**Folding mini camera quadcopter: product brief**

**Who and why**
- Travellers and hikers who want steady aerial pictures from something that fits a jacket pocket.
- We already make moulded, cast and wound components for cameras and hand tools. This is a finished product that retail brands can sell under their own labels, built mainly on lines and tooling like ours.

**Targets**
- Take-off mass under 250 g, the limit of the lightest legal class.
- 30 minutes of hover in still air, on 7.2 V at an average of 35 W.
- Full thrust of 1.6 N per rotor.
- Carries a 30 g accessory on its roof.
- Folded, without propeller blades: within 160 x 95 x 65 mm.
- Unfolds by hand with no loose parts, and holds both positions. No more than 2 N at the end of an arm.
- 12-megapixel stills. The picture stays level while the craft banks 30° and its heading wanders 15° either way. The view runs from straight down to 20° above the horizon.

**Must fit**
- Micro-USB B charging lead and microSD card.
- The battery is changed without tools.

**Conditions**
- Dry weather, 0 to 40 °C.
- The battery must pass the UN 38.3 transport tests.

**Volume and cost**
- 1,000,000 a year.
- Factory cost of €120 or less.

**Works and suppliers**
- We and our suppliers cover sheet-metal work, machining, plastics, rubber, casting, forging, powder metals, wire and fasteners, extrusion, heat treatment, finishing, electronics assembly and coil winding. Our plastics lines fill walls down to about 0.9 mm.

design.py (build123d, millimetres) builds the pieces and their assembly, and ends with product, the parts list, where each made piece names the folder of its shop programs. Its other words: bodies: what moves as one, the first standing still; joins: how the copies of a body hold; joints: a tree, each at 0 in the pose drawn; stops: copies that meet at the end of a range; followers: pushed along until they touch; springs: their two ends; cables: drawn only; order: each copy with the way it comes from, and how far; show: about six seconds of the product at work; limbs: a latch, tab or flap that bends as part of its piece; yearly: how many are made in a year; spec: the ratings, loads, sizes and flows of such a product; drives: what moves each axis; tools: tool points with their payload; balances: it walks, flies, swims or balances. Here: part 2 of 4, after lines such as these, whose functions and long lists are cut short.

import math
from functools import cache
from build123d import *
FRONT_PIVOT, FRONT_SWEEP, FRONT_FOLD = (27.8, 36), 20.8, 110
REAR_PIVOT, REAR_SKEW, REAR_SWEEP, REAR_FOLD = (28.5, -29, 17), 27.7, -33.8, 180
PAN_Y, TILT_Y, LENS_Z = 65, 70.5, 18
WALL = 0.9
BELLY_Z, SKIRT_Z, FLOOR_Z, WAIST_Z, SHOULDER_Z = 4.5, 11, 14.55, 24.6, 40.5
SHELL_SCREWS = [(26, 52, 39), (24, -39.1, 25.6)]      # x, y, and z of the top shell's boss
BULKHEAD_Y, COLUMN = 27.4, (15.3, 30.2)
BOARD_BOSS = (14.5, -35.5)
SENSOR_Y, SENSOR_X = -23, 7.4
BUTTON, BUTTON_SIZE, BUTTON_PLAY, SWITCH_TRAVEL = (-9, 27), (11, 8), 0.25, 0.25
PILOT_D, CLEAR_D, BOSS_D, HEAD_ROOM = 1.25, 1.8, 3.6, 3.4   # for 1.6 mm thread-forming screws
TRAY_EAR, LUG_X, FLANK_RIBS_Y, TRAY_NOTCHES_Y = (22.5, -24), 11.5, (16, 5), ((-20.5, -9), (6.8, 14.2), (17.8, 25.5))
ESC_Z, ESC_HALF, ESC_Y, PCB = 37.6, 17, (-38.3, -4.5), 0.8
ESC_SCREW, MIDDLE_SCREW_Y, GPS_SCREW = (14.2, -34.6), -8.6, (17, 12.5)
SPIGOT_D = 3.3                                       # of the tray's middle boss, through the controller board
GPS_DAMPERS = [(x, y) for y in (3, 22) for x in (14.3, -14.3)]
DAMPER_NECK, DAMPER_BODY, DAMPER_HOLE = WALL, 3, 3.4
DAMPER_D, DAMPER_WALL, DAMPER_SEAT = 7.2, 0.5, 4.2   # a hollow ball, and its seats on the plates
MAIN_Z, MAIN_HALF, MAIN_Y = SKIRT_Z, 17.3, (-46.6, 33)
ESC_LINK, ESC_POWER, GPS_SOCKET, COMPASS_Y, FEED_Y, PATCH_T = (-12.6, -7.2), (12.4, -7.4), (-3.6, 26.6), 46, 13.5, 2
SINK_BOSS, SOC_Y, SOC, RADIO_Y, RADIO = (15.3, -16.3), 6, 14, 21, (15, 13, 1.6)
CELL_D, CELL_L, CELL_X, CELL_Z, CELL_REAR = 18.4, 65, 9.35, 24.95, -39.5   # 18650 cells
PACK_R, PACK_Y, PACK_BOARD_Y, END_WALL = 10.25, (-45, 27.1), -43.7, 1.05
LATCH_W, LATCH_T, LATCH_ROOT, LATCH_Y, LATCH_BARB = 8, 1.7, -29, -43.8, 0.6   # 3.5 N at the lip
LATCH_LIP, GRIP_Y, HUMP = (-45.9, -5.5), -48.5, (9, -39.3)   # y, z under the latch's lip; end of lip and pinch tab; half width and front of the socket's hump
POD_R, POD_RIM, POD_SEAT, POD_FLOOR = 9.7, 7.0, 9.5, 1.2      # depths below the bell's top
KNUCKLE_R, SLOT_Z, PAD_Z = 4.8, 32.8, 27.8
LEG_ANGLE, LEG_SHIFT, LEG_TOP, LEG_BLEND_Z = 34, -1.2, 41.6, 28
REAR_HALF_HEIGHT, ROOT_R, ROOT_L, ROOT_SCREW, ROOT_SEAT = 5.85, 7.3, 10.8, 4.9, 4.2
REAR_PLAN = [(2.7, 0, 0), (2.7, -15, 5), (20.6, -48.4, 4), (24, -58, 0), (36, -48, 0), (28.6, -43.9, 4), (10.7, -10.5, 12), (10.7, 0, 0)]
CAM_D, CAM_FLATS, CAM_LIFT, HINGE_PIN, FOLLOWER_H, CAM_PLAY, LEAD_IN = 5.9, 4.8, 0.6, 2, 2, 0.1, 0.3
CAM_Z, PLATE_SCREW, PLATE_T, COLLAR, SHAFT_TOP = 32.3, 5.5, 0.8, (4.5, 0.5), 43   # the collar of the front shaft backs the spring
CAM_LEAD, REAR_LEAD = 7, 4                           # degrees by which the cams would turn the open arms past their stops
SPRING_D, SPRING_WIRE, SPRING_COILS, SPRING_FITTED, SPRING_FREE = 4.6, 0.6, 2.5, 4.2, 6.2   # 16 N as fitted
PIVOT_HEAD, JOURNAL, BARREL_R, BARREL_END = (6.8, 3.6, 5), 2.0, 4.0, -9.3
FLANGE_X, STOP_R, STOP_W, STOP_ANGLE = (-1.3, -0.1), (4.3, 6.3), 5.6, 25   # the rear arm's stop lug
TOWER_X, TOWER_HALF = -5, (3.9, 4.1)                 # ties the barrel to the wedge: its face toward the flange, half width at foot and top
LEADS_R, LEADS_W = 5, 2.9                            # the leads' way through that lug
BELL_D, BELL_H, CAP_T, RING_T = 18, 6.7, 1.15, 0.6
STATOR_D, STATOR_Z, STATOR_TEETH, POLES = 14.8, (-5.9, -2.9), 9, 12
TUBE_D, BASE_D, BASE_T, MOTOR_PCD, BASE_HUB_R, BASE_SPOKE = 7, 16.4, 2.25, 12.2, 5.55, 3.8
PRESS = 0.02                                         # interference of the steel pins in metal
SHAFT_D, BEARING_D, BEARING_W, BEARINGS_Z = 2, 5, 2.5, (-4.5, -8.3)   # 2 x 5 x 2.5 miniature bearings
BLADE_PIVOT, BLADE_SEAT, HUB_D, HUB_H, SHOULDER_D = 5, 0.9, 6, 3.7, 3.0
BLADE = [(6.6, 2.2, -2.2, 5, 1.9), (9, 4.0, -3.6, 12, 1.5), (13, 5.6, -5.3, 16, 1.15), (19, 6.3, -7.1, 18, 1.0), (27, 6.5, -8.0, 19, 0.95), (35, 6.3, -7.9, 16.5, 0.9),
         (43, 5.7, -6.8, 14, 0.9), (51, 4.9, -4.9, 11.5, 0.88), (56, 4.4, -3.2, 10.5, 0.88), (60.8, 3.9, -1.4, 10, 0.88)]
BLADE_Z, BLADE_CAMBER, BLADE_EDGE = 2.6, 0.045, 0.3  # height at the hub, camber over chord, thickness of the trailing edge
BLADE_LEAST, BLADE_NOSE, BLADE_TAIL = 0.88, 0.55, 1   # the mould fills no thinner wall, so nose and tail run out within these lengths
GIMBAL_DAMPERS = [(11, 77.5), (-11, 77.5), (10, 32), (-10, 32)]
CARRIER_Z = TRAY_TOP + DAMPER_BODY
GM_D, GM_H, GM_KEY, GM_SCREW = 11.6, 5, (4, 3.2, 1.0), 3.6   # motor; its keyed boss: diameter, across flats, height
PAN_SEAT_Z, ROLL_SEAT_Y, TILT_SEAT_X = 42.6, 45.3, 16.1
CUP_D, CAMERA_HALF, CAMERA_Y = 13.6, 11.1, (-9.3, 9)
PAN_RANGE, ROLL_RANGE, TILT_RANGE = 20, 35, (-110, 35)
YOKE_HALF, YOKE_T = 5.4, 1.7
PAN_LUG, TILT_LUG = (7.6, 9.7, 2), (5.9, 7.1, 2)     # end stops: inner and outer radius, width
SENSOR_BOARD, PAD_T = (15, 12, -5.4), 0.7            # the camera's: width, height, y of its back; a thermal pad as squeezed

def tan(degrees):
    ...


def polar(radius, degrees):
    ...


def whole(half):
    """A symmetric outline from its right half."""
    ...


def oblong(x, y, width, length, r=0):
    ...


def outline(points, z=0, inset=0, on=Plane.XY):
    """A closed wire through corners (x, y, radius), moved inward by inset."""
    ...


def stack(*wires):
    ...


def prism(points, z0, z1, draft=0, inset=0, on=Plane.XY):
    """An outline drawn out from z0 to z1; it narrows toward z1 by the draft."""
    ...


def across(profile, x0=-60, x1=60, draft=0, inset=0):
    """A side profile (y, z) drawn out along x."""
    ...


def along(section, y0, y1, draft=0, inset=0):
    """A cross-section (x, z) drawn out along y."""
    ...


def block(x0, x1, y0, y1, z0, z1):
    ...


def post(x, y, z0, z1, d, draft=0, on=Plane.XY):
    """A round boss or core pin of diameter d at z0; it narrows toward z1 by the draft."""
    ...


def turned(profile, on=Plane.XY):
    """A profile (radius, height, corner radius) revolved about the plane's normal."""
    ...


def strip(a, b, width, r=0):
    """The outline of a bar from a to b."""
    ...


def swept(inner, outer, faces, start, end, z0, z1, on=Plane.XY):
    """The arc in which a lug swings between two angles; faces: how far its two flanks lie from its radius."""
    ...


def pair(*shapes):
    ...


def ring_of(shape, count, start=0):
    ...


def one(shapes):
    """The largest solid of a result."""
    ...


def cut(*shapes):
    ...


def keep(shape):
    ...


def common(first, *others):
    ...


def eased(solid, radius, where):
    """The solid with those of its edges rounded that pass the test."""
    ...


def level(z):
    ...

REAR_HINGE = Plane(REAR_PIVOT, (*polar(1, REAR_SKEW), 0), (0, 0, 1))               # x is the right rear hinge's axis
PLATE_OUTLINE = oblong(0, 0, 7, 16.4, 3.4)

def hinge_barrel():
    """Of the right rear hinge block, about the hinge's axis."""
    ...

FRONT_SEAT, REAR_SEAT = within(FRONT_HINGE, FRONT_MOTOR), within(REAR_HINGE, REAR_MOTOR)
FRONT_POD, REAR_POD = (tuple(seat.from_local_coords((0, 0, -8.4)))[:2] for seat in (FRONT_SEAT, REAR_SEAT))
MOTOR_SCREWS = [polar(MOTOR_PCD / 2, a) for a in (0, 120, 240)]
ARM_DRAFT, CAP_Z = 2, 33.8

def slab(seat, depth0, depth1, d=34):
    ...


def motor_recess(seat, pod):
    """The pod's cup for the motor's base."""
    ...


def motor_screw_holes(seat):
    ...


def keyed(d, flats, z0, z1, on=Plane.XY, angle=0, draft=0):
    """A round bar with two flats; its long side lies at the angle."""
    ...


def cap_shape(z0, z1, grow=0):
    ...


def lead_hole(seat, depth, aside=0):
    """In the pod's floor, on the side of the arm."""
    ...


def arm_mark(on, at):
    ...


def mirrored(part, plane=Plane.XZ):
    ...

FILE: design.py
@cache
def make_pod_cap_right():
    with BuildPart() as cap:
        add(cap_shape(CAP_Z, CAP_Z + 0.85).moved(Pos(-FRONT_POD[0], -FRONT_POD[1], -CAP_Z)))
        with BuildSketch():
            with Locations(Rot(0, 0, LEG_ANGLE) * Pos(8, LEG_SHIFT)):
                SlotOverall(5, 1.5, mode=Mode.ADD)                                             # the antenna's cable passes here
            with Locations((0, -9.2)):
                Rectangle(6, 2)                                                                # a flat for the gate
        extrude(amount=1, mode=Mode.SUBTRACT)
        with BuildSketch(Plane.XY.offset(0.85)):
            Circle(3.2)
            Circle(2.3, mode=Mode.SUBTRACT)
        extrude(amount=0.8)
    return cap.part


def make_pod_cap_left():
    return mirrored(make_pod_cap_right())


# ---------------------------------------------------------------- rear arm
REAR_RUN = Plane((*REAR_POD, 0), (*polar(1, REAR_SWEEP - REAR_SKEW), 0), (0, 0, 1))    # at the pod; x runs outward along the arm
CHANNEL_PLAN = [(4.1, -3.9, 1), (4.1, -14.7, 4), (23.6, -51.1, 1), (29.7, -49.1, 1), (9.3, -10.9, 12), (9.3, -3.9, 1)]


def rear_underside(lift=0):
    """All that lies below the rear arm, whose end climbs to the pod."""
    z = lift - REAR_HALF_HEIGHT
    return prism([(-80, z), (-13.6 - lift * 0.41, z, 1.5 - lift), (-9.2 - lift * 0.41, z + 4.4, 0), (3, z + 3, 0), (3, -15), (-80, -15)], -30, 40, on=Plane(REAR_RUN.origin, REAR_RUN.x_dir, -REAR_RUN.y_dir))


def rear_channel():
    """Open downward; its end dives under the pod's floor."""
    pod = common(post(*REAR_POD, 9, -9, 22.8, 1), slab(REAR_SEAT, 0, POD_SEAT + POD_FLOOR))
    return one(prism(CHANNEL_PLAN, -7, REAR_HALF_HEIGHT - 0.9, 0.7).cut(pod))


def stop_lug():
    """Runs in the arc of the hinge block's flange, and carries the leads through it."""
    inner, outer = STOP_R
    ring = turned([(inner, 1.7), (outer, 1.7), (outer, FLANGE_X[0] + 0.1), (inner, FLANGE_X[0] + 0.1)], Plane.YZ)
    return common(ring, across(strip((0, 0), polar(9, STOP_ANGLE), STOP_W), -2, 2))


def root_hollows():
    """Drawn along the hinge's axis: the pivot's socket, a ring that cores the root, and the leads' way round the pivot's head to the stop lug."""
    length, width, height = PIVOT_HEAD
    socket = oblong(0, 0, width + 0.1, height + 0.1, 0.15)
    ring = one(post(0, 0, -2, 1.6, 2 * STOP_R[1] - 0.2, on=Plane.YZ).cut(stop_lug()))
    through_lug = across(strip(polar(3, STOP_ANGLE), polar(LEADS_R + 0.5, STOP_ANGLE), LEADS_W, 0.5), -2, 9.4)
    return [across(socket, -1, length + 0.1), across(socket, 1.6 - LEAD_IN, 1.6 + LEAD_IN, 45, -2 * LEAD_IN), ring, through_lug,
            across(oblong(-0.7, 0.2, 9.8, 3, 0.6), 1, 9.4, 0.6), across(oblong(-4.4, 0, 2.6, 7, 1.1), -1, 8.8, 0.6)]


def root_screw_wells(side):
    return [post(ROOT_SCREW, 0, side * 7.5, side * ROOT_SEAT, HEAD_ROOM + 0.1), post(ROOT_SCREW, 0, side * 7, side * 2, CLEAR_D)]


def rear_arm(marked):
    """The right rear arm about its hinge, whose axis is x."""
    x, y = REAR_POD
    h = REAR_HALF_HEIGHT
    beam = stack(*(outline(REAR_PLAN, z, abs(z) * tan(1.5)) for z in (-h, 0, h)))
    beam = eased(beam, 0.9, lambda e: (level(h)(e) or level(-h)(e)) and -52 < e.center().Y < -0.1 and not (e.center().X > 31))
    root = turned([(0, 0), (ROOT_R, 0), (ROOT_R, 2.2, 0.4), (ROOT_R + 0.15, 3.4, 1), (ROOT_R + 0.15, ROOT_L - 0.3, 1.8), (0, ROOT_L)], Plane.YZ)
    flats = along([(-1, 9), (1.9, 9), (3.1, h + 0.02), (12, h + 0.02), (12, -h - 0.02), (3.1, -h - 0.02), (1.9, -9), (-1, -9)], -10, 10)
    pod = turned([(0, -6), (POD_R - 0.45, -6), (POD_R, 0), (POD_R - 0.25, 8), (0, 8)], Plane((x, y, 0)))
    pod = common(pod, slab(REAR_SEAT, 4, 13.2))
    with BuildPart() as arm:
        add([one(beam.cut(rear_underside()).cut(post(x, y, -9, 9, 14).fuse(block(-2, 15, -15, 15, -9, 9).moved(REAR_RUN.location)))), common(root, flats), pod])
        cut(turned([(0, -POD_RIM), (POD_R + 0.3, -POD_RIM), (POD_R + 3, -POD_RIM + 2), (0, 0)], REAR_SEAT))
        cut(motor_recess(REAR_SEAT, REAR_POD), *motor_screw_holes(REAR_SEAT), rear_cellar(), lead_hole(REAR_SEAT, 1.9, -1.5))
        cut(rear_channel(), rear_rebate())
        add(stop_lug())
        cut(*root_hollows(), *root_screw_wells(1), *root_screw_wells(-1))
        if marked:
            cut(arm_mark(Plane(REAR_RUN.from_local_coords((0, -2.9, h)), REAR_RUN.x_dir, (0, 0, 1)), -13.4))
    return arm.part


def rear_cellar():
    """The shallow recess round the motor's screws."""
    room = common(post(*REAR_POD, -7, 2, 16.6, 1), slab(REAR_SEAT, POD_SEAT + POD_FLOOR, 20))
    return one(room.cut(prism(CHANNEL_PLAN, -9, 9, inset=-1.2)))


def rear_rebate():
    return common(prism(CHANNEL_PLAN, -8, 2, inset=-0.3), rear_underside(0.9))


@cache
def make_rear_arm_right():
    return rear_arm(False)


@cache
def make_rear_arm_left():
    return mirrored(rear_arm(True))


@cache
def make_rear_cover_right():
    with BuildPart() as cover:
        add(common(prism(CHANNEL_PLAN, -8, 2, inset=-0.25), rear_underside(0.87)))
        cut(rear_underside())
    return cover.part


def make_rear_cover_left():
    return mirrored(make_rear_cover_right())


# ---------------------------------------------------------------- hinges
RIB_TOP, RIB_FLANK = 0.6, 30                         # land and slope of the follower's rib; cams and followers are greased
CAM_RISE, REAR_RISE = (CAM_D / 2 * math.sin(math.radians(lead)) * tan(RIB_FLANK) for lead in (CAM_LEAD, REAR_LEAD))
COLLAR_Z = CAM_Z + CAM_RISE + 0.01 + FOLLOWER_H + SPRING_FITTED


def cam_rib(z, depth=CAM_LIFT, angle=0):
    """The V of rib and groove, hanging under z along the angle."""
    run = (depth + 0.2) / tan(RIB_FLANK)
    rib = across([(-RIB_TOP / 2 - run, z + 0.2), (-RIB_TOP / 2, z - depth), (RIB_TOP / 2, z - depth), (RIB_TOP / 2 + run, z + 0.2)], -4, 4)
    return rib.rotate(Axis.Z, angle)


@cache
def make_cam_follower():
    with BuildPart() as follower:
        add([keyed(CAM_D, CAM_FLATS, 0, FOLLOWER_H - 0.2), keyed(CAM_D, CAM_FLATS, FOLLOWER_H - 0.2, FOLLOWER_H, draft=45)])
        add(common(cam_rib(0), post(0, 0, -1, 1, CAM_D - 0.02)))
        cut(post(0, 0, -1, 3, HINGE_PIN + 0.1), post(0, 0, -1, 0, HINGE_PIN + 1.1), post(0, 0, 0, LEAD_IN, HINGE_PIN + 0.1 + 2 * LEAD_IN, 45))
    return follower.part


@cache
def make_hinge_spring():
    with BuildPart() as spring:
        with BuildSketch():
            Circle(SPRING_D / 2)
            Circle(SPRING_D / 2 - SPRING_WIRE, mode=Mode.SUBTRACT)
        extrude(amount=SPRING_FITTED)
    return spring.part


def hinge_plate(bore=HINGE_PIN - PRESS):
    """Its top is a face cam with a groove for each end of the right front arm's swing."""
    with BuildPart() as plate:
        add([prism(PLATE_OUTLINE, PLATE_T, 0), post(0, 0, PLATE_T, CAM_Z - PAD_Z - 0.1, CAM_D)])
        for angle in (FRONT_SWEEP + CAM_LEAD, FRONT_SWEEP - FRONT_FOLD - CAM_LEAD):
            cut(cam_rib(CAM_Z - PAD_Z - 0.1, angle=angle))
        cut(post(0, 0, -1, 6, bore), *(post(0, k * PLATE_SCREW, -1, 2, CLEAR_D) for k in (1, -1)))
    return plate.part


@cache
def make_hinge_plate_right():
    return hinge_plate()


def make_hinge_plate_left():
    return mirrored(hinge_plate(), Plane.YZ)


def hinge_shaft_profile(r=HINGE_PIN / 2):
    low, (collar, height) = PAD_Z + 0.1 - COLLAR_Z, COLLAR
    top = SHAFT_TOP - COLLAR_Z
    return [(0, low), (r - LEAD_IN, low), (r, low + 2 * LEAD_IN), (r, 0), (collar / 2, 0), (collar / 2, height), (r, height), (r, top - 2 * LEAD_IN), (r - LEAD_IN, top), (0, top)]


@cache
def make_hinge_shaft():
    """Pressed into the plate through spring and follower: the three go into the arm as one, and the spring's force stays in steel."""
    with BuildPart() as shaft:
        add(turned(hinge_shaft_profile()))
    return shaft.part


@cache
def make_rear_pivot():
    """Head for the arm, journal with a face cam, and a shaft with the clip's groove; the axis is z, the arm lies toward +z."""
    length, width, height = PIVOT_HEAD
    groove = BARREL_END - 0.5
    with BuildPart() as pivot:
        head = stack(*(outline(oblong(0, length / 2, width, length, 0.5), y, abs(y) * tan(0.6), Plane.XZ) for y in (-height / 2, 0, height / 2)))
        nose = across(whole([(0, length + 1), (height / 2 - LEAD_IN - 1, length + 1), (height / 2 + 1, length - LEAD_IN - 1), (height / 2 + 1, -1), (0, -1)]))
        add([common(head, nose), post(0, 0, 0.05, -JOURNAL, CAM_D)])
        cut(*(prism(oblong(0, 2.1, width - 1.8, 2.2, 0.7), side * height / 2, 0, 0.6, on=Plane.XZ) for side in (1, -1)))
        cut(cam_rib(JOURNAL, angle=90).mirror(Plane.XY))
        add(turned([(0, -1), (1, -1), (1, groove + GROOVE_W), (0.75, groove + GROOVE_W), (0.75, groove), (1, groove), (1, groove - 0.5), (0.8, groove - 0.7), (0, groove - 0.7)]))
        cut(post(0, ROOT_SCREW, -4, 4, 1.6, on=Plane.XZ))
    return pivot.part


def over_barrel():
    """Between tower and flange, where the leads swing over the barrel and climb through the wedge."""
    half = BARREL_R + 0.2
    return along([(TOWER_X, 0), (FLANGE_X[0], 0), (FLANGE_X[0], 12), (TOWER_X - 12 * tan(0.6), 12)], -half, half)


def block_hollows():
    """Drawn along the hinge's axis: journal, the follower's keyed bore, and the arc for the arm's lug and leads, whose ends are the stops."""
    arc = swept(STOP_R[0] - 0.15, STOP_R[1] + 0.15, (-STOP_W / 2 - 0.02, STOP_W / 2 + 0.02), STOP_ANGLE, STOP_ANGLE + REAR_FOLD, FLANGE_X[0] - 0.5, 1, Plane.YZ)
    journal = turned([(0, 1), (CAM_D / 2 + 0.35, 1), (CAM_D / 2 + 0.35, FLANGE_X[1]), (CAM_D / 2 + 0.05, FLANGE_X[1] - LEAD_IN), (CAM_D / 2 + 0.05, -JOURNAL - 0.1), (0, -JOURNAL - 0.1)], Plane.YZ)
    floor, angle = -JOURNAL - REAR_RISE - FOLLOWER_H - SPRING_FITTED - 0.01, 90 - REAR_LEAD
    return [journal, keyed(CAM_D + CAM_PLAY, CAM_FLATS + CAM_PLAY, floor, 0, Plane.YZ, angle), post(0, 0, BARREL_END - 1, 0, HINGE_PIN + 0.1, on=Plane.YZ), arc,
            common(keyed(CAM_D + 2, CAM_FLATS + CAM_PLAY + 2 * LEAD_IN, -JOURNAL - 0.1, -JOURNAL - 0.1 - LEAD_IN, Plane.YZ, angle, 45), post(0, 0, 0, -4, CAM_D + CAM_PLAY, on=Plane.YZ))]


@cache
def make_hinge_block_right():
    """Flange, barrel and the ribbed wedge that closes the haunch. The arc leaves the flange two thin rims, so a hollow tower carries the barrel."""
    z = WAIST_Z - REAR_PIVOT[2]
    world = REAR_HINGE.location.inverse()
    foot, top = TOWER_HALF
    corner = lambda u, v, r: (*tuple(REAR_HINGE.from_local_coords((u, v)))[:2], r)
    wedge = [(20.2, -20.9, 0.5), corner(BARREL_END, 0, 0), corner(BARREL_END, -BARREL_R - 0.2, 0), (21, -37.5, 0), (21, -43, 0.5), (23.1, -43.9, 0.5), (30.1, -37.5, 2), (30.8, -30.5, 0), (29.9, -29, 0),
             corner(3.3, 2.5, 1), corner(3.3, 12.2, 1), (23, -16.6, 0.5)]
    tower = common(across([(foot, 0), (top, z + 0.5), (-top, z + 0.5), (-foot, 0)], TOWER_X + 0.1, BARREL_END, 0.6), prism(wedge, 0, WAIST_Z + 1).moved(world))
    hollow = [(u, v, 0.3) for u, v in ((TOWER_X - 1, 2.4), (TOWER_X - 2.1, 2.4), (BARREL_END + WALL, 0), (BARREL_END + WALL, -3), (TOWER_X - 1, -3))]
    with BuildPart() as part:
        add(across([(-ROOT_R, z), (0.2 - ROOT_R, -ROOT_R, ROOT_R - 0.3), (ROOT_R - 0.2, -ROOT_R, ROOT_R - 0.3), (ROOT_R, z)], *FLANGE_X))
        add([hinge_barrel(), tower])
        add(prism(wedge, WAIST_Z, WAIST_Z + 1).moved(world))
        add([prism(strip(a, b, 0.9), WAIST_Z + 1, WAIST_Z + 2.2).moved(world) for a, b in (((25.2, -21.5), (29.8, -30)), ((24.6, -18), (29.3, -24)), ((29.6, -34.2), (28, -38)))])
        cut(*over_barrel().cut(hinge_barrel()).solids(), prism(hollow, z + 2, BARREL_R + 0.1, 0.6))
        cut(*block_hollows(), *(post(x, y, 20, 30, CLEAR_D).moved(world) for x, y in (TRAY_EAR, SHELL_SCREWS[1][:2])))
    return part.part


def make_hinge_block_left():
    return mirrored(make_hinge_block_right())


# ---------------------------------------------------------------- rotor motor; the origin is the middle of the bell's top
SPOKE_W, BELL_HUB_R, BELL_RIM_R = 1.2, 2.6, 7.45
MAGNET_T, MAGNET_GAP = 0.75, 1                       # the magnets are as high as the stator
GROOVE_W = 0.5                                       # for a DIN 6799 clip, 1.5
SHAFT_GROOVE = BEARINGS_Z[1] - GROOVE_W


BOSS_Z, BELL_BORE, RUN_OUT = -1.6, SHAFT_D - PRESS, 0.5


def bell_casting():
    with BuildPart() as cap:
        with BuildSketch(Plane.XZ):
            Polygon((0, 0), (BELL_D / 2 - 0.3, 0), (BELL_D / 2, -0.3), (BELL_D / 2, -CAP_T), (BELL_D / 2 - RING_T - 0.03, -CAP_T), (BELL_D / 2 - RING_T - 0.03, -1.8),
                    (BELL_RIM_R + 0.1, -1.8), (BELL_RIM_R, -CAP_T), (2.1, -CAP_T), (1.5, BEARINGS_Z[0] + BEARING_W), (0, BEARINGS_Z[0] + BEARING_W), align=None)
        revolve(axis=Axis.Z)
        with BuildSketch() as windows:
            Circle(BELL_RIM_R - 0.05)
            Circle(BELL_HUB_R, mode=Mode.SUBTRACT)
            Rectangle(SPOKE_W, BELL_D, mode=Mode.SUBTRACT)
            Rectangle(BELL_D, 3.8, mode=Mode.SUBTRACT)
            fillet(windows.vertices(), 0.5)
        extrude(amount=-3, mode=Mode.SUBTRACT)
        with Locations((BLADE_PIVOT, 0, BOSS_Z), (-BLADE_PIVOT, 0, BOSS_Z)):
            Cylinder(1.85, BLADE_SEAT - BOSS_Z, align=(Align.CENTER, Align.CENTER, Align.MIN))
    return cap.part


@cache
def make_bell_cap():
    with BuildPart() as cap:
        add(bell_casting())
        with Locations((BLADE_PIVOT, 0), (-BLADE_PIVOT, 0)):
            Cylinder(1, 8, mode=Mode.SUBTRACT)                                                 # M2
        with Locations((BLADE_PIVOT, 0, BLADE_SEAT), (-BLADE_PIVOT, 0, BLADE_SEAT)):
            Cylinder(1.05, 2 * RUN_OUT, mode=Mode.SUBTRACT)                                    # room for the thread's run-out
        Cylinder(BELL_BORE / 2, 8, mode=Mode.SUBTRACT)
    return cap.part


@cache
def make_flux_ring():
    with BuildPart() as ring:
        with BuildSketch(Plane.XY.offset(-BELL_H)):
            Circle(BELL_D / 2)
            Circle(BELL_D / 2 - RING_T, mode=Mode.SUBTRACT)
        extrude(amount=BELL_H - CAP_T)
    return ring.part


def magnet_ring(outer, thickness, z0, z1, gap=0.4):
    with BuildPart() as magnets:
        with BuildSketch(Plane.XY.offset(z0)):
            Circle(outer)
            Circle(outer - thickness, mode=Mode.SUBTRACT)
            with PolarLocations(outer - thickness, POLES):
                Rectangle(1.6 * thickness, gap, mode=Mode.SUBTRACT)
        extrude(amount=z1 - z0)
    return magnets.part


@cache
def make_magnet_ring():
    return magnet_ring(BELL_D / 2 - RING_T - 0.02, MAGNET_T, *STATOR_Z, MAGNET_GAP)

def toothed(bore, yoke, tip, tooth, z0, z1):
    with BuildPart() as core:
        with BuildSketch(Plane.XY.offset(z0)):
            Circle(tip)
            Circle(tip - 0.45, mode=Mode.SUBTRACT)
            with PolarLocations(tip, STATOR_TEETH):
                Rectangle(2, 1.1, mode=Mode.SUBTRACT)
            with PolarLocations((yoke + tip) / 2 - 0.2, STATOR_TEETH, 180 / STATOR_TEETH):
                Rectangle(tip - yoke, tooth)
            Circle(yoke)
            Circle(bore, mode=Mode.SUBTRACT)
        extrude(amount=z1 - z0)
    return core.part


@cache
def make_stator_core():
    return toothed(TUBE_D / 2 + 0.02, 4.2, STATOR_D / 2, 1.2, *STATOR_Z)


@cache
def make_stator_winding():
    z0, z1 = STATOR_Z
    coil = across(oblong(0, (z0 + z1) / 2, 2.7, z1 - z0 + 1.8, 1.1), 4.3, 6.7).cut(block(4, 7, -0.6, 0.6, z0, z1))
    links = turned([(4.0, z0 - 0.9), (4.7, z0 - 0.9), (4.7, z0 - 0.3), (4.0, z0 - 0.3)])
    with BuildPart() as winding:
        add([links, *ring_of(coil, STATOR_TEETH, 180 / STATOR_TEETH)])
    return winding.part


SEAT_D, WEB_D, STEP_D = BEARING_D - 0.01, 4.2, 7.8   # the bearings' press fit; between the bearings; under the stator


def base_notches():
    """Three spokes stay; leads and air pass between them."""
    rim = turned([(BASE_HUB_R, -POD_SEAT - 1), (BASE_D, -POD_SEAT - 1), (BASE_D, -POD_RIM), (BASE_HUB_R, -POD_RIM)])
    return rim.cut(*ring_of(prism(strip((0, 0), (2 * BASE_D, 0), BASE_SPOKE), -POD_SEAT - 2, 0), 3)).solids()


@cache
def make_motor_base():
    low, top, seat = -POD_SEAT, BASE_T - POD_SEAT, BEARINGS_Z[0] + BEARING_W
    with BuildPart() as base:
        with BuildSketch(Plane.XZ):
            Polygon((4.5, low), (BASE_D / 2, low), (BASE_D / 2, top), (STEP_D / 2, top), (STEP_D / 2, STATOR_Z[0]), (TUBE_D / 2, STATOR_Z[0]), (TUBE_D / 2, seat - 0.3), (TUBE_D / 2 - 0.3, seat),
                    (SEAT_D / 2 + 0.2, seat), (SEAT_D / 2, seat - 0.2), (SEAT_D / 2, BEARINGS_Z[0]), (WEB_D / 2, BEARINGS_Z[0]), (WEB_D / 2, BEARINGS_Z[1] + BEARING_W),
                    (SEAT_D / 2, BEARINGS_Z[1] + BEARING_W), (SEAT_D / 2, BEARINGS_Z[1]), (4.3, BEARINGS_Z[1]), align=None)
        revolve(axis=Axis.Z)
        cut(*base_notches())
        with Locations(*[(*spot, low) for spot in MOTOR_SCREWS]):
            Cylinder(0.8, 2 * BASE_T + 0.2, mode=Mode.SUBTRACT)                                # M1.6
    return base.part


@cache
def make_motor_shaft():
    r, z = SHAFT_D / 2, SHAFT_GROOVE
    with BuildPart() as shaft:
        with BuildSketch(Plane.XZ):
            Polygon((0, 0.2), (r - 0.2, 0.2), (r, 0), (r, z + GROOVE_W), (0.75, z + GROOVE_W), (0.75, z), (r, z), (r, z - 0.4), (r - 0.2, z - 0.6), (0, z - 0.6), align=None)
        revolve(axis=Axis.Z)
    return shaft.part


def tube(outer, inner, length):
    with BuildPart() as part:
        with BuildSketch():
            Circle(outer / 2)
            Circle(inner / 2, mode=Mode.SUBTRACT)
        extrude(amount=length)
    return part.part


@cache
def make_bearing_outer():
    with BuildPart() as ring:
        add(turned([(BEARING_D / 2, 0), (BEARING_D / 2, BEARING_W), (2.05, BEARING_W), (2.05, BEARING_W - 0.15), (1.5, BEARING_W - 0.15), (1.5, 0.15), (2.05, 0.15), (2.05, 0)]))
    return ring.part


@cache
def make_bearing_inner():
    return tube(2.92, SHAFT_D, BEARING_W)


# ---------------------------------------------------------------- blades; the origin is on the pivot, under the hub
def camber_point(station, s):
    """On the camber line of a station; s runs from 0 at the nose to 1 at the trailing edge."""
    r, lead, trail, pitch, _ = station
    y, camber = lead + s * (trail - lead), BLADE_CAMBER * (lead - trail) * (r > 8)
    return Vector(r - BLADE_PIVOT, y, BLADE_Z + (y - 1) * tan(pitch) + 4 * camber * s * (1 - s))


def aerofoil(station):
    """A cambered section with a round nose and a tail that runs out to the trailing edge."""
    r, lead, trail, _, thickness = station
    chord, (wall, edge) = lead - trail, (BLADE_LEAST, BLADE_EDGE) if r > 8 else (thickness, thickness / 2)
    point = lambda x, height: camber_point(station, x / chord) + Vector(0, 0, height / 2)
    upper, lower = ([point(0.3 * BLADE_NOSE, 0.7 * k * wall), point(BLADE_NOSE, k * wall), point((BLADE_NOSE + chord - BLADE_TAIL) / 2, k * thickness),
                     point(chord - BLADE_TAIL, k * wall), point(chord, k * edge)] for k in (1, -1))
    curve = lambda *points: Edge.make_spline(list(points), parameters=list(range(len(points))))
    tail = [*upper[3:], *lower[:2:-1]]
    return Wire([curve(*lower[1::-1], point(0, 0), *upper[:2]), curve(*upper[1:4]), *map(Edge.make_line, tail, tail[1:]), curve(*lower[3:0:-1])])


def blade(marked):
    """Turns anticlockwise, seen from above."""
    tip, wing = BLADE[-1][0] - BLADE_PIVOT, Solid.make_loft([aerofoil(station) for station in BLADE])
    with BuildPart() as part:
        add(wing)
        keep(prism([(0, -12), (tip - 12, -12), (tip - 0.3, -1.4, 1.5), (tip - 0.6, 3.6, 1.5), (tip - 12, 12), (0, 12)], -5, 8))
        add(eased(post(0, 0, 0, HUB_H, HUB_D), 0.25, level(HUB_H)))
        if marked:
            add(common(post(0, 0, 0, 6, 10.4).cut(post(0, 0, 0, 6, 8.6)), block(0, 9, -2.6, 2.6, 0, 6), wing.moved(Pos(0, 0, 0.3))))
        cut(post(0, 0, -1, 5, SHOULDER_D + 0.2))
    return part.part


@cache
def make_blade_ccw():
    return blade(False)


@cache
def make_blade_cw():
    return mirrored(blade(True))                                                               # marked like the arms that carry it


def cross_recess(z, span, depth):
    arm = along([(-span / 2, z), (span / 2, z), (span / 5, z - depth), (-span / 5, z - depth)], -0.22, 0.22)
    return ring_of(arm, 4)[:2]


SHOULDER_H, SCREW_GRIP, SCREW_HEAD, CROSS_DEPTH = HUB_H + 0.2, BLADE_SEAT - BOSS_Z, (5.2, 0.8), 1.0
SCREW_CROSS = [polar(math.hypot(*p), 90 * k + math.degrees(math.atan2(p[1], p[0]))) for k in range(4) for p in ((0.85, -0.22), (0.85, 0.22), (0.22, 0.22))]


@cache
def make_blade_screw():
    """The shoulder bears on the bell, so that the blade stays free."""
    top = SHOULDER_H + SCREW_HEAD[1]
    with BuildPart() as screw:
        add(turned([(0, -SCREW_GRIP), (0.8, -SCREW_GRIP), (1, 0.2 - SCREW_GRIP), (1, -0.4), (0.87, -0.4), (0.87, 0), (SHOULDER_D / 2, 0), (SHOULDER_D / 2, SHOULDER_H),
                    (SCREW_HEAD[0] / 2, SHOULDER_H), (SCREW_HEAD[0] / 2, top, 0.25), (0, top)]))
        cut(prism(SCREW_CROSS, top + 1, top - CROSS_DEPTH))
    return screw.part


# ---------------------------------------------------------------- standard parts
def pan_screw(d, length, head, height, point):
    r = d / 2
    with BuildPart() as screw:
        add(turned([(0, -length), (r - point * 0.5, -length), (r, point - length), (r, 0), (head / 2, 0), (head / 2, height, height * 0.55), (0, height)]))
        cut(*cross_recess(height, 0.55 * head, 0.6 * height))
    return screw.part


@cache
def make_tapping_screw(length):
    return pan_screw(1.6, length, 3.0, 1.3, 1.28)


@cache
def make_machine_screw(length):
    return pan_screw(1.6, length, 3.2, 1.3, 0.2)


@cache
def make_gimbal_screw():
    return pan_screw(1.2, 2.5, 2.0, 0.5, 0.15)


@cache
def make_e_clip():
    with BuildPart() as clip:                                                                  # DIN 6799, 1.5
        with BuildSketch():
            Circle(2)
            Circle(0.75, mode=Mode.SUBTRACT)
            Polygon((0, 0.6), (0.6, 0.62), (2.2, 1.2), (2.2, -1.2), (0.6, -0.62), (0, -0.6), align=None, mode=Mode.SUBTRACT)
        extrude(amount=0.4)
    return clip.part


@cache
def make_dowel(d, length):
    with BuildPart() as pin:
        Cylinder(d / 2, length, align=(Align.CENTER, Align.CENTER, Align.MIN))
        chamfer(pin.edges().filter_by(GeomType.CIRCLE), d / 10)
    return pin.part


# ---------------------------------------------------------------- gimbal
LINK_T = 1.85                                        # where a link lies on a motor's rotor
PAN_SEAT = Plane((0, PAN_Y, PAN_SEAT_Z), (1, 0, 0), (0, 0, -1))       # under each motor's base; z points to its rotor
ROLL_SEAT = Plane((0, ROLL_SEAT_Y, LENS_Z), (1, 0, 0), (0, 1, 0))
TILT_SEAT = Plane((TILT_SEAT_X, TILT_Y, LENS_Z), (0, 0, 1), (-1, 0, 0))
RING_X = CAMERA_HALF + 0.4


@cache
def make_gimbal_stator():
    with BuildPart() as stator:
        add([post(0, 0, 0, 1.6, GM_D), post(0, 0, 0, 3.4, 3.4), toothed(1.5, 2.2, 4.3, 1.1, 2.0, 3.4)])
        cut(post(0, 0, 0.3, 4, 1.56), *(post(k * GM_SCREW, 0, -1, 1.7, 1.2) for k in (1, -1)))
    return stator.part


@cache
def make_gimbal_rotor():
    d, flats, height = GM_KEY
    r = GM_D / 2 - 0.25
    with BuildPart() as rotor:
        add(turned([(0, 0.4), (0.75, 0.4), (0.75, 3.5), (1.3, 3.5), (1.3, GM_H - 0.7), (r - 0.35, GM_H - 0.7), (r - 0.35, 1.8), (r, 1.8), (r, GM_H), (0, GM_H)]))
        add([magnet_ring(r - 0.3, 0.75, 1.9, 3.6), keyed(d, flats, GM_H, GM_H + height)])
        cut(post(0, 0, GM_H + height, GM_H + height - 2.2, 1.2))
    return rotor.part


def rotor_key(seat):
    """The recess and screw hole by which a link sits on a rotor."""
    d, flats, height = GM_KEY
    return [keyed(d + 0.08, flats + 0.08, GM_H - 0.5, GM_H + height + 0.02, seat), post(0, 0, GM_H, GM_H + 3, 1.35, on=seat)]


def stator_seat(seat, depth):
    """The cup's bore, the two screw holes and the way of the flat cable."""
    return [post(0, 0, depth, 0, GM_D + 0.1 + 2 * depth * tan(0.7), 0.7, seat), *(post(k * GM_SCREW, 0, -2, 1, 1.35, on=seat) for k in (1, -1)), prism(oblong(0, 3.4, 4, 1.2, 0.5), -2, 1, on=seat)]


@cache
def make_gimbal_carrier():
    (fx, fy), (rx, ry) = GIMBAL_DAMPERS[0], GIMBAL_DAMPERS[2]
    z0, z1 = CARRIER_Z, CARRIER_Z + DAMPER_NECK
    bars = [((2.5, PAN_Y + 3.5), (fx, fy)), ((4.6, PAN_Y - 2), (7.2, 50)), ((7.1, 50.6), (rx, ry))]
    with BuildPart() as carrier:
        add(pair(*(prism(strip(a, b, 3.4), z0, z1) for a, b in bars), post(fx, fy, z0, z1, 5.6), post(rx, ry, z0, z1, 5.6)))
        add([prism(oblong(0, 52.5, 13.4, 3), z0, z1), post(0, PAN_Y, z0, PAN_SEAT_Z + WALL, CUP_D + 0.3, 1)])
        ribs = [((3.4, PAN_Y + 4.4), (fx - 2, fy - 2.1)), ((4.9, PAN_Y - 3.5), (7.2, 50.2)), ((7.15, 50.6), (rx - 0.5, ry + 3.2))]
        add(pair(*(prism(strip(a, b, 0.9), z1, z1 + 1.6) for a, b in ribs)))
        add(prism(oblong(0, PAN_Y - 8.8, 11.6, 6), z0, z1))
        inner, outer, width = PAN_LUG                                                          # the ends of this window are the stops
        cut(swept(inner - 0.3, outer + 0.4, (-width / 2 - 0.02, width / 2 + 0.02), -90 - PAN_RANGE, -90 + PAN_RANGE, z0 - 1, z1 + 2, Plane((0, PAN_Y, 0))))
        cut(*stator_seat(PAN_SEAT, PAN_SEAT_Z - z0 + 0.1), *(post(x, y, 30, 45, DAMPER_HOLE) for x, y in GIMBAL_DAMPERS))
    return carrier.part


@cache
def make_pan_arm():
    top, back, mouth = PAN_SEAT_Z - GM_H, ROLL_SEAT_Y - WALL, ROLL_SEAT_Y + 3
    with BuildPart() as arm:
        add(along([(5.6, top), (6.2, LENS_Z + 2), (-6.2, LENS_Z + 2), (-5.6, top)], mouth, back, 1))
        add(post(0, 0, 3, -WALL, CUP_D + 0.2, 1, ROLL_SEAT))
        plate = across([(mouth - 1, top), (PAN_Y + 6, top), (PAN_Y + 6, top - LINK_T + 0.1), (PAN_Y + 1.5, top - LINK_T), (PAN_Y - 1.5, top - LINK_T), (mouth + 3, top - LINK_T - 0.3), (mouth - 1, top - LINK_T - 3)])
        add(common(plate, prism(whole([(0, PAN_Y + 5, 0), (4.9, PAN_Y + 5, 4.6), (5.6, mouth, 0), (5.6, mouth - 1, 0), (0, mouth - 1, 0)]), 25, 40)))
        cut(across([(back - 1, top - 3.4), (back + 2.4, top + 0.1), (back - 1, top + 0.1)]))
        cut(along([(4.55, top - 3.1), (4.9, LENS_Z + 7.2), (-4.9, LENS_Z + 7.2), (-4.55, top - 3.1)], mouth + 3, ROLL_SEAT_Y, 1))
        inner, outer, width = PAN_LUG                                                          # end stops: a lug in the carrier's window, a wedge over the yoke
        add(block(-width / 2, width / 2, PAN_Y - outer, PAN_Y - inner, top - 0.5, CARRIER_Z + DAMPER_NECK))
        apex = LENS_Z + (YOKE_HALF + 0.02) / math.cos(math.radians(ROLL_RANGE))
        flank = apex + 1.6 * tan(ROLL_RANGE)
        add(along([(0, apex), (1.6, flank), (1.6, flank + 0.8), (-1.6, flank + 0.8), (-1.6, flank)], ROLL_SEAT_Y - 0.2, ROLL_SEAT_Y + GM_H + LINK_T))
        cut(*stator_seat(ROLL_SEAT, 3.1), *rotor_key(PAN_SEAT))
    return arm.part


def yoke_plan():
    y, x = ROLL_SEAT_Y + GM_H, TILT_SEAT_X
    return [(0, y, 0), (7.4, y, 2), (x, 57, 3), (x, TILT_Y - 3, 0), (x - YOKE_T, TILT_Y - 3, 0), (x - YOKE_T, 57.8, 1.5), (6.8, y + LINK_T, 1), (0, y + LINK_T, 0)]


def tilt_stop_arc():
    """In the inner face of the right-hand ring, for the camera's lug."""
    start, end = (90 + angle for angle in TILT_RANGE)
    return swept(5, 9, (-0.02, TILT_LUG[2] + 0.02), start, end, RING_X - 1, RING_X + 1.1, Plane((0, TILT_Y, LENS_Z), (0, 1, 0), (1, 0, 0)))


def cap_key(gap=0):
    """Clocks the tilt cap in its ring."""
    inner, outer = GM_D / 2 + 0.05 - 10 * gap, CUP_D / 2 + 10 * gap
    return common(block(-9, 0, -0.8 - gap, 0.8 + gap, 0, 0.9 + gap), turned([(inner, -1), (outer, -1), (outer, 2), (inner, 2)]))


@cache
def make_roll_yoke():
    with BuildPart() as yoke:
        add(stack(*(outline(whole(yoke_plan()), LENS_Z + z, abs(z) * tan(0.8)) for z in (-YOKE_HALF, 0, YOKE_HALF))))
        add(pair(turned([(0, 0), (CUP_D / 2, 0), (CUP_D / 2, TILT_SEAT_X - RING_X, 0.4), (0, TILT_SEAT_X - RING_X)], TILT_SEAT)))
        cut(*pair(post(0, 0, -0.5, 6, GM_D + 0.1, on=TILT_SEAT)), *rotor_key(ROLL_SEAT))
        cut(*pair(across(oblong(TILT_Y - 7, LENS_Z, 4, 2, 0.8), TILT_SEAT_X - 1.2, 20)))       # the cables come in here
        cut(*pair(tilt_stop_arc()), cap_key(0.05).moved(TILT_SEAT.location))
    return yoke.part


def yoke_cap():
    return turned([(0, 0), (CUP_D / 2, 0), (CUP_D / 2, -0.45), (CUP_D / 2 - 0.5, -WALL), (0, -WALL)])


@cache
def make_tilt_cap():
    """The tilt motor's base lies on it, clocked by two pegs in its screw holes."""
    with BuildPart() as cap:
        add([yoke_cap(), cap_key(), *(post(k * GM_SCREW, 0, 0, 1.2, 0.9) for k in (1, -1))])
    return cap.part


@cache
def make_idler_cap():
    with BuildPart() as cap:
        add([yoke_cap(), post(0, 0, 0, 4.1, 7.2, 0.7), post(0, 0, 0, 0.7, GM_D + 0.04)])        # seat of the idler bearing
        cut(post(0, 0, 4.1 - BEARING_W, 5, BEARING_D + 0.04), post(0, 0, 0, 3, 4.1), post(0, 0, 0, 1, GM_D - 1.8).cut(post(0, 0, 0, 1, 7.3)))
    return cap.part


CAMERA_FRONT = {0: (2 * CAMERA_HALF, 16.4, 2.6), 4.6: (22, 14.8, 3), 7: (17.6, 12.6, 3), CAMERA_Y[1]: (15.4, 11.6, 2.6)}   # y: width, height, corner radius
CAMERA_BACK = {0: (2 * CAMERA_HALF, 16.4, 2.6), -6.2: (21.9, 15.8, 2.6), CAMERA_Y[0]: (18.6, 12.4, 2.4)}
WINDOW = (13.2, 9.4, 0.5)


def camera_skin(rows, inset=0):
    """One half of the housing, or the room inside it; the halves meet at y = 0."""
    last = max(rows, key=abs)
    way, end = math.copysign(1, last), 1.5 if last > 0 else 1.05
    shift = {y: way * inset * (1 if y == 0 else end if y == last else 0.55) for y in rows}
    return stack(*(outline(oblong(0, 0, *row), shift[y] - y, inset * (0.55 if y == last else 1), Plane.XZ) for y, row in rows.items()))


def camera_half(rows):
    way = math.copysign(1, max(rows, key=abs))
    with BuildPart() as half:
        add(camera_skin(rows))
        cut(camera_skin(rows, 1.05))
        add(common(post(0, 0, 0.6 - CAMERA_HALF, -8.4, 4, on=Plane.YZ), block(-12, 0, min(0, way * 3), max(0, way * 3), -3, 3)))
        add(block(0.6 - CAMERA_HALF, -8.4, min(0, way * 10), max(0, way * 10), -1.95, 1.95) & camera_skin(rows, 0.4))
        cut(post(0, 0, -12, -8, HINGE_PIN + 0.04, on=Plane.YZ), keyed(GM_KEY[0] + 0.08, GM_KEY[1] + 0.08, 9, 12, Plane.YZ, 90), post(0, -4.6, -12, -9, 1.6, on=Plane.YZ))
    return half.part


@cache
def make_camera_front():
    with BuildPart() as front:
        add(camera_half(CAMERA_FRONT))
        rim = oblong(0, 0, *CAMERA_FRONT[0])                                                    # lips that enter the back; ribs that seat the lens
        lip = along(rim, 0, -1.1, 4, 1.1).fuse(common(along(rim, 0, 7), camera_skin(CAMERA_FRONT, 0.5))).cut(along(rim, -2, 8, 1, 2.15), block(-20, 20, -5, 8, -5.7, 5.7))
        ribs = [along(oblong(0, 0, *size), 3, 8, -1) for size in ((1.25, 18), (22, 1.25))]
        add([*lip.solids(), *(common(rib, camera_skin(CAMERA_FRONT, 0.5)) for rib in ribs)])
        cut(turned([(0, 2.9), (5, 2.9), (4.63, 3.4), (4.63, 5), (4.03, 5.4), (0, 5.4)], Plane.XZ.reverse()))
        cut(along(oblong(0, 0, *WINDOW[:2], 1.8), CAMERA_Y[1] - WINDOW[2] - 0.05, 10, inset=-0.05), post(0, 0, -5, -10, 8.06, on=Plane.XZ))
    return front.part


@cache
def make_camera_back():
    """The sensor's heat sink: its pedestal bears on the sensor board through a pad, and its ribs hold that board square."""
    width, height, y = SENSOR_BOARD
    inner, outer, lug = TILT_LUG
    with BuildPart() as back:
        add(camera_half(CAMERA_BACK))
        ribs = [prism(oblong(k * 5.4, -6.6, 1.1, 4.6), -9, 9) for k in (1, -1)] + [block(-11, 11, -8.9, -4.3, 2.9, 4)]
        pocket = [along(oblong(0, 0, width + 0.1, height + 0.1), -4.6, -8.3, 1), along(oblong(0, 0, width + 0.1, height + 0.1), -4.2, -4.6, 45, -0.4)]
        add([solid for rib in ribs for solid in common(rib, camera_skin(CAMERA_BACK, 0.5)).cut(*pocket).solids()])
        add(along(oblong(0, 0, 7, 7, 1), y - PAD_T, CAMERA_Y[0] + 0.9, -2))
        add(pair(block(CAMERA_HALF - 0.95, RING_X + 0.9, -lug, 0, inner, outer)))               # end stops
        add([along(oblong(0, z, 14, 1.05, 0.3), CAMERA_Y[0] + 0.2, CAMERA_Y[0] - 0.7) for z in (-3.8, -1.9, 0, 1.9, 3.8)])    # cooling ribs
    return back.part


@cache
def make_camera_module():
    """Sensor board, holder and lens; it looks along z."""
    with BuildPart() as module:
        add([prism(oblong(0, 0, *SENSOR_BOARD[:2], 1), SENSOR_BOARD[2], -4.4), prism(oblong(0, 0, 11, 11, 1), -4.4, -0.4)])
        add(turned([(0, -0.4), (4.6, -0.4), (4.6, 5), (4, 5.4), (4, 8.3), (3.1, 8.3), (2.2, 7.5), (1.2, 7.85), (0, 7.95)]))
    return module.part


@cache
def make_camera_window():
    with BuildPart() as window:
        add(along(oblong(0, 0, *WINDOW[:2], 1.8), CAMERA_Y[1] - WINDOW[2] - 0.03, CAMERA_Y[1] - 0.03))
    return window.part


def damper_profile():
    """The upper half of the wall's section, as its outer and its inner line."""
    r, neck, seat = DAMPER_D / 2, DAMPER_HOLE / 2 - 0.03, DAMPER_BODY / 2
    end, bore, ball = seat + DAMPER_NECK, neck - DAMPER_WALL - 0.05, seat - 0.35
    outer = [(DAMPER_SEAT / 2 - 0.3, end + 0.7), (DAMPER_SEAT / 2 + 0.1, end + 0.2), (DAMPER_SEAT / 2 + 0.1, end), (neck, end), (neck, seat), (DAMPER_SEAT / 2, seat), (DAMPER_SEAT / 2, ball), (r, ball, ball - 0.05)]
    return outer, [(bore, end + 0.7), (bore, ball - DAMPER_WALL, 0.2), (r - DAMPER_WALL, ball - DAMPER_WALL, ball - DAMPER_WALL - 0.05)]


@cache
def make_damper():
    """A thin, hollow ball between two necks; its heads are pulled through the plates."""
    outer, inner = ([*line, *((r, -z, *corner) for r, z, *corner in line[::-1])] for line in damper_profile())
    with BuildPart() as damper:
        add(turned(outer + inner[::-1]))
    return damper.part


# ---------------------------------------------------------------- battery; the origin lies between the cells' axes
PACK_TOP, STEP = 38.8 - CELL_Z, (0.45, 0.35)         # the hump's top; width and depth of the step that lines up the halves
PAPER_T, BARRIER, SHOULDER = 0.25, (62, 5.8), 63.8   # fish paper between the cells and on their shoulders
BEAD_D, BEAD_L, BEAD_Y, BEAD_ANGLE = 1.4, 4.5, -28, 40   # a thermistor on each cell, in the valley between them
BEAD_PADS = (1.5, 7.2, 0.75)                         # on the board: middle of a pair, height, half its pitch
TAB_T, TAB_W, TAB_RISE, TAB_FOOT = 0.3, 4, 4.5, 2.5
BRIDGE = (2 * CELL_X + 5, 5, 0.6, 1.2)               # length, width, corner radius, locating hole
SOCKET_Z, BLADES_X = 36.6, [1.7 * k for k in range(-3, 4)]


def pack_skin(side, inset=0):
    r = PACK_R - inset
    barrel = along(oblong(0, 0, 2 * (CELL_X + r), 2 * r, r - 0.02), -50, 30)
    return common(barrel, prism(oblong(0, sum(PACK_Y) / 2, 2 * (CELL_X + PACK_R) + 0.3, PACK_Y[1] - PACK_Y[0], 3), -side * bool(inset), side * 15, 0.8, END_WALL * bool(inset)))


def hump(inset=0):
    return prism(oblong(0, (PACK_Y[0] + HUMP[1]) / 2 + 0.06, 2 * HUMP[0], HUMP[1] - PACK_Y[0] - 0.12, 1.2), 8, PACK_TOP - inset, 0.8, inset)


def pack_half(side):
    with BuildPart() as half:
        add([pack_skin(side)] + [hump()] * (side > 0))
        cut(pack_skin(side, WALL), *[hump(END_WALL)] * (side > 0))
        for y in (-20, 0, 18):                                                                 # saddles between the cells
            saddle = prism(oblong(0, y, 12, 1.35), side * 9.8, side * 4.2, 0.7)
            add(one(saddle.cut(*pair(post(CELL_X, 0, -60, 60, CELL_D + 0.1, on=Plane.XZ)))))
    return half.part


def seam_band(outer, inner, z0, z1, draft=0):
    """A ring along the pack's seam between two insets, open at the latch."""
    seam = oblong(0, sum(PACK_Y) / 2, 2 * (CELL_X + PACK_R), PACK_Y[1] - PACK_Y[0], 2.8)
    ring = prism(seam, z0, z1, draft, outer).cut(prism(seam, z0, z1, -draft, inner))
    return one(ring.cut(block(-LATCH_W / 2 - 1.2, LATCH_W / 2 + 1.2, -60, -40, -5, 5)))


def socket_window():
    return prism(oblong(0, HUMP[1] - 0.7, 12.5, 2), 8, PACK_TOP - END_WALL, 0.7)


def latch_notch():
    return prism(oblong(0, LATCH_ROOT - 15, LATCH_W + 2, 30), -PACK_R, 1, -0.7)


@cache
def make_battery_lid():
    with BuildPart() as lid:
        add([pack_half(1), seam_band(WALL - STEP[0] + 0.03, WALL + 0.02, 0.1, -STEP[1])])
        add(prism(oblong(0, sum(PACK_Y) / 2, 2 * CELL_X + 4, PACK_Y[1] - PACK_Y[0] - 1.2), PACK_R - 1, PACK_R - 0.5))   # its flat is a little thicker
        cut(hump(END_WALL), socket_window())
        tab = [(PACK_Y[0] + 0.5, 0), (GRIP_Y, 0), (GRIP_Y, 1.7, 0.4), (GRIP_Y + 0.9, 1.7, 0.4), (GRIP_Y + 1.3, 1.1), (PACK_Y[0] + 0.5, 1.1)]
        add(across(tab, -LATCH_W / 2, LATCH_W / 2))                                            # pinched against the latch's lip
    return lid.part


@cache
def make_battery_tub():
    """Its latch is a tongue of the floor; pinching its lip toward the lid's tab frees the pack and grips it."""
    z, barb, (y, lip) = -PACK_R, -PACK_R - LATCH_BARB - 0.15, LATCH_LIP
    tongue = [(LATCH_Y, z), (LATCH_Y, barb), (LATCH_Y + 0.8, barb), (LATCH_Y + 2.2, z), (LATCH_ROOT, z), (LATCH_ROOT, z + LATCH_T), (y + 1.4, z + LATCH_T, 0.5), (y + 1.25, -1.7), (y + 0.05, -1.7),
              (y, lip + 1.2), (GRIP_Y, lip + 1.2), (GRIP_Y, lip - 0.6, 0.4), (GRIP_Y + 0.9, lip - 0.6, 0.4), (GRIP_Y + 1.3, lip), (y, lip), (y + 0.1, z)]
    root = [(LATCH_ROOT, z + 0.1), (LATCH_ROOT + 7, z + 0.1), (LATCH_ROOT + 7, z + WALL), (LATCH_ROOT + 3, z + LATCH_T), (LATCH_ROOT, z + LATCH_T)]
    with BuildPart() as tub:
        add(pack_half(-1))
        cut(latch_notch(), seam_band(WALL - STEP[0], WALL + 0.3, 0.1, -STEP[1]))
        add([common(across(tongue), prism(oblong(0, -40, LATCH_W, 30), z - 1, 0, 0.7)), across(root, -LATCH_W / 2 - 2, LATCH_W / 2 + 2)])
    return tub.part


@cache
def make_cell():
    with BuildPart() as cell:
        r = CELL_D / 2
        add(turned([(0, 0), (r - 0.6, 0), (r, 0.6), (r, SHOULDER - 0.5), (r - 0.4, SHOULDER), (3.3, SHOULDER), (3.3, CELL_L), (0, CELL_L)]))
    return cell.part


@cache
def make_cell_barrier():
    with BuildPart() as barrier:
        with BuildSketch():
            Rectangle(*BARRIER)
        extrude(amount=PAPER_T)
    return barrier.part


@cache
def make_insulating_ring():
    return tube(CELL_D - 0.8, 8, PAPER_T)


@cache
def make_thermistor():
    with BuildPart() as bead:
        add(turned([(0, -BEAD_L / 2), (BEAD_D / 2, -BEAD_L / 2, 0.5), (BEAD_D / 2, BEAD_L / 2, 0.5), (0, BEAD_L / 2)]))
    return bead.part


@cache
def make_bridge_tab():
    with BuildPart() as tab:
        with BuildSketch():
            RectangleRounded(*BRIDGE[:3])
            Circle(BRIDGE[3] / 2, mode=Mode.SUBTRACT)
        extrude(amount=TAB_T)
    return tab.part


@cache
def make_lead_tab():
    """Its foot is welded on a cell, its leg is soldered in the board."""
    t, leg = TAB_T, CELL_REAR - PACK_BOARD_Y
    with BuildPart() as tab:
        add(along([(-TAB_FOOT, 0), (TAB_RISE + t / 2, 0, 2 * t), (TAB_RISE + t / 2, leg), (TAB_RISE - t / 2, leg), (TAB_RISE - t / 2, t, t), (-TAB_FOOT, t)], -TAB_W / 2, TAB_W / 2))
    return tab.part


@cache
def make_battery_socket():
    with BuildPart() as socket:
        add(prism(oblong(0, 0, 12, 2.3, 0.2), 0, 2.4))
        for x in BLADES_X:
            cut(block(x - 0.3, x + 0.3, -0.95, 0.95, 0.3, 4), along([(x - 0.7, 2.4), (x - 0.3, 1.8), (x + 0.3, 1.8), (x + 0.7, 2.4)], -0.95, 0.95))
    return socket.part


@cache
def make_battery_plug():
    """Hangs under the controller board, with seven blades toward the battery's hump."""
    with BuildPart() as plug:
        add(block(-6.2, 6.2, -39.2, -35, -2.1, 0))
        add([block(x - 0.2, x + 0.2, -42.2, -39, -1.8, -0.2) for x in BLADES_X])
    return plug.part


# ---------------------------------------------------------------- boards, bare: outline and holes
def whole_board(half, holes, slots=()):
    with BuildPart() as board:
        add(prism(whole(half), 0, PCB))
        cut(*(post(x, y, -1, 2, d) for x, y, d in holes), *(prism(slot, -1, 2) for slot in slots))
    return board.part


ESC_OUTLINE = [(0, ESC_Y[1], 0), (ESC_HALF, ESC_Y[1], 1), (ESC_HALF, ESC_Y[0], 1), (0, ESC_Y[0], 0)]
ESC_HOLES = [(ESC_SCREW[0], ESC_SCREW[1], CLEAR_D), (-ESC_SCREW[0], ESC_SCREW[1], CLEAR_D), (0, MIDDLE_SCREW_Y, SPIGOT_D + 0.2)]
MAIN_OUTLINE = [(0, MAIN_Y[1], 0), (MAIN_HALF + 0.5, MAIN_Y[1], 1), (MAIN_HALF + 0.5, -21, 0), (MAIN_HALF - 0.3, -23, 0), (MAIN_HALF - 0.3, MAIN_Y[0] + 1, 1.5), (12, MAIN_Y[0] - 0.4, 0), (0, MAIN_Y[0] - 0.4, 0)]
MAIN_HOLES = [(k * x, y, CLEAR_D) for x, y in (COLUMN, SINK_BOSS, BOARD_BOSS) for k in (1, -1)]
GPS_OUTLINE = [(0, COMPASS_Y + 3.4, 0), (3, COMPASS_Y + 3.4, 1), (3, 30.6, 1), (7, 30.6, 1), (7, 25, 0.6), (17.2, 25, 1.5), (17.2, 15.2, 0.6), (14.4, 15.2, 1), (14.4, 9.8, 1),
               (17.2, 9.8, 0.6), (17.2, 0, 1.5), (0, 0, 0)]   # its tongue holds the compass away from the cells
GPS_HOLES, FEED_HOLE = [(x, y, DAMPER_HOLE) for x, y in GPS_DAMPERS], 1.0
PACK_OUTLINE = [(0, 12.75, 0), (7.2, 12.75, 0.5), (7.2, 7.2, 0.6), (14, 7.2, 1), (14, -6.4, 1), (0, -6.4, 0)]
TAB_SLOT = (TAB_W + 0.8, 0.7)
PACK_SLOTS = [oblong(k * CELL_X, TAB_RISE, *TAB_SLOT, 0.34) for k in (1, -1)]


@cache
def make_controller_board():
    return whole_board(ESC_OUTLINE, ESC_HOLES)


@cache
def make_main_board():
    return whole_board(MAIN_OUTLINE, MAIN_HOLES)


@cache
def make_satellite_board():
    return whole_board(GPS_OUTLINE, [*GPS_HOLES, (0, FEED_Y, FEED_HOLE)])


@cache
def make_battery_board():
    return whole_board(PACK_OUTLINE, [], PACK_SLOTS)


@cache
def make_satellite_carrier():
    sx, sy = GPS_SCREW
    with BuildPart() as carrier:
        add(prism(oblong(0, sy, 33.9, 24.4, 2.5), 0, DAMPER_NECK))
        add(pair(post(sx, sy, 0, DAMPER_NECK, 4.4), prism(strip((0.4, MIDDLE_SCREW_Y), (4.6, 1.5), 1.6), 0, DAMPER_NECK)))
        add(post(0, MIDDLE_SCREW_Y, 0, DAMPER_NECK, SPIGOT_D + 1.6))
        cut(prism(oblong(0, sy, 24, 17.6, 2.4), -1, 2), *pair(post(sx, sy, -1, 2, CLEAR_D)), post(0, MIDDLE_SCREW_Y, -1, 2, CLEAR_D))
        cut(*(post(x, y, -1, 2, DAMPER_HOLE) for x, y in GPS_DAMPERS))
        add(pair(prism(oblong(12.7, sy, 0.9, 11, 0.3), DAMPER_NECK, DAMPER_NECK + 1.2)))
    return carrier.part


@cache
def make_patch_antenna():
    """Its feed pin passes through the board, and is soldered from below."""
    with BuildPart() as patch:
        add([prism(oblong(0, 0, 20, 20, 2), 0, PATCH_T - 0.1), prism(oblong(0, 0, 16.6, 16.6, 0.4), PATCH_T - 0.1, PATCH_T)])
        add(turned([(0, -1.7), (0.4, -1.7), (0.4, PATCH_T), (1.5, PATCH_T), (1.5, PATCH_T + 0.45, 0.4), (0, PATCH_T + 0.45)], Plane((0, FEED_Y - GPS_SCREW[1], 0))))
    return patch.part


CHIP_H, SINK_T, FINS_Y = 1.1, 1, [-13 + 3.5 * k for k in range(10)]
SINK_Z = (MAIN_Z - CHIP_H - PAD_T - SINK_T, MAIN_Z - CHIP_H - PAD_T)

@cache
def make_heat_sink():
    z0, z1 = SINK_Z
    spots = [COLUMN, SINK_BOSS]
    with BuildPart() as sink:
        add([prism(oblong(0, 1.15, 23, 38, 1.5), z0, z1), prism(oblong(0, SINK_BOSS[1], 30, 3), z0, z1)])   # the sockets beside it stay open to a finger
        arm = [(9, 20), (11.3, 17.6), (16.8, 24.4), (16.8, 29), (14.8, 29), (14.8, 25.4)]
        add(pair(prism(arm, z0, z1), *(post(x, y, z0, MAIN_Z, 5.4, 2) for x, y in spots)))
        add([prism(oblong(0, y, 22, 1.25, 0.5), z0, z0 - 1.5, 4) for y in FINS_Y])
        cut(*pair(*(prism(oblong(10, (a + b) / 2, 5.6, 2.1, 0.8), z0 - 1, z1 + 1) for a, b in zip(FINS_Y, FINS_Y[1:-1]))))   # air passes between the fins' ends to the board
        cut(*pair(*(post(x, y, z0 - 1, z1 - 0.1, HEAD_ROOM + 0.1, 2) for x, y in spots), *(post(x, y, 5, 12, CLEAR_D) for x, y in spots)))
    return sink.part


def make_slab(width, length, height):
    with BuildPart() as part:
        Box(width, length, height, align=(Align.CENTER, Align.CENTER, Align.MIN))
    return part.part


@cache
def make_downward_sensor():
    """Infrared sender and receiver with a camera between them; it hangs under the main board."""
    tip = BELLY_Z + 0.45 - MAIN_Z
    with BuildPart() as sensor:
        add(prism(oblong(0, 0, 22.6, 7.6, 2), 0, -4))
        for x, d in ((SENSOR_X, 5.9), (0, 2.7), (-SENSOR_X, 5.9)):
            add(turned([(0, -3), (d / 2, -3), (d / 2, tip), (d / 2 - 0.6, tip), (d / 2 - 0.8, tip + 0.3), (0, tip + 0.15)], Plane((x, 0, 0))))
    return sensor.part


SWITCH_H, PLUNGER_H = 1.3, 0.6


@cache
def make_power_button():
    inside = BELLY_Z + WALL
    with BuildPart() as button:
        add(eased(prism(oblong(0, 0, *BUTTON_SIZE, 3.6), BELLY_Z - 0.1, inside), 0.25, level(BELLY_Z - 0.1)))
        add(prism(oblong(0, 0, *BUTTON_SIZE, 3.6), inside, inside + 1, inset=-0.7))
        cut(prism(oblong(0, 0, *BUTTON_SIZE, 3.6), inside, inside + 2, inset=1))
        add(post(0, 0, inside - 0.1, MAIN_Z - SWITCH_H - PLUNGER_H - BUTTON_PLAY, 2, 1))
    return button.part


@cache
def make_switch_body():
    with BuildPart() as switch:
        add(block(-2.1, 2.1, -1.6, 1.6, -SWITCH_H, 0))
        cut(post(0, 0, -2, 0.5 - SWITCH_H + SWITCH_TRAVEL, 1.86))
    return switch.part
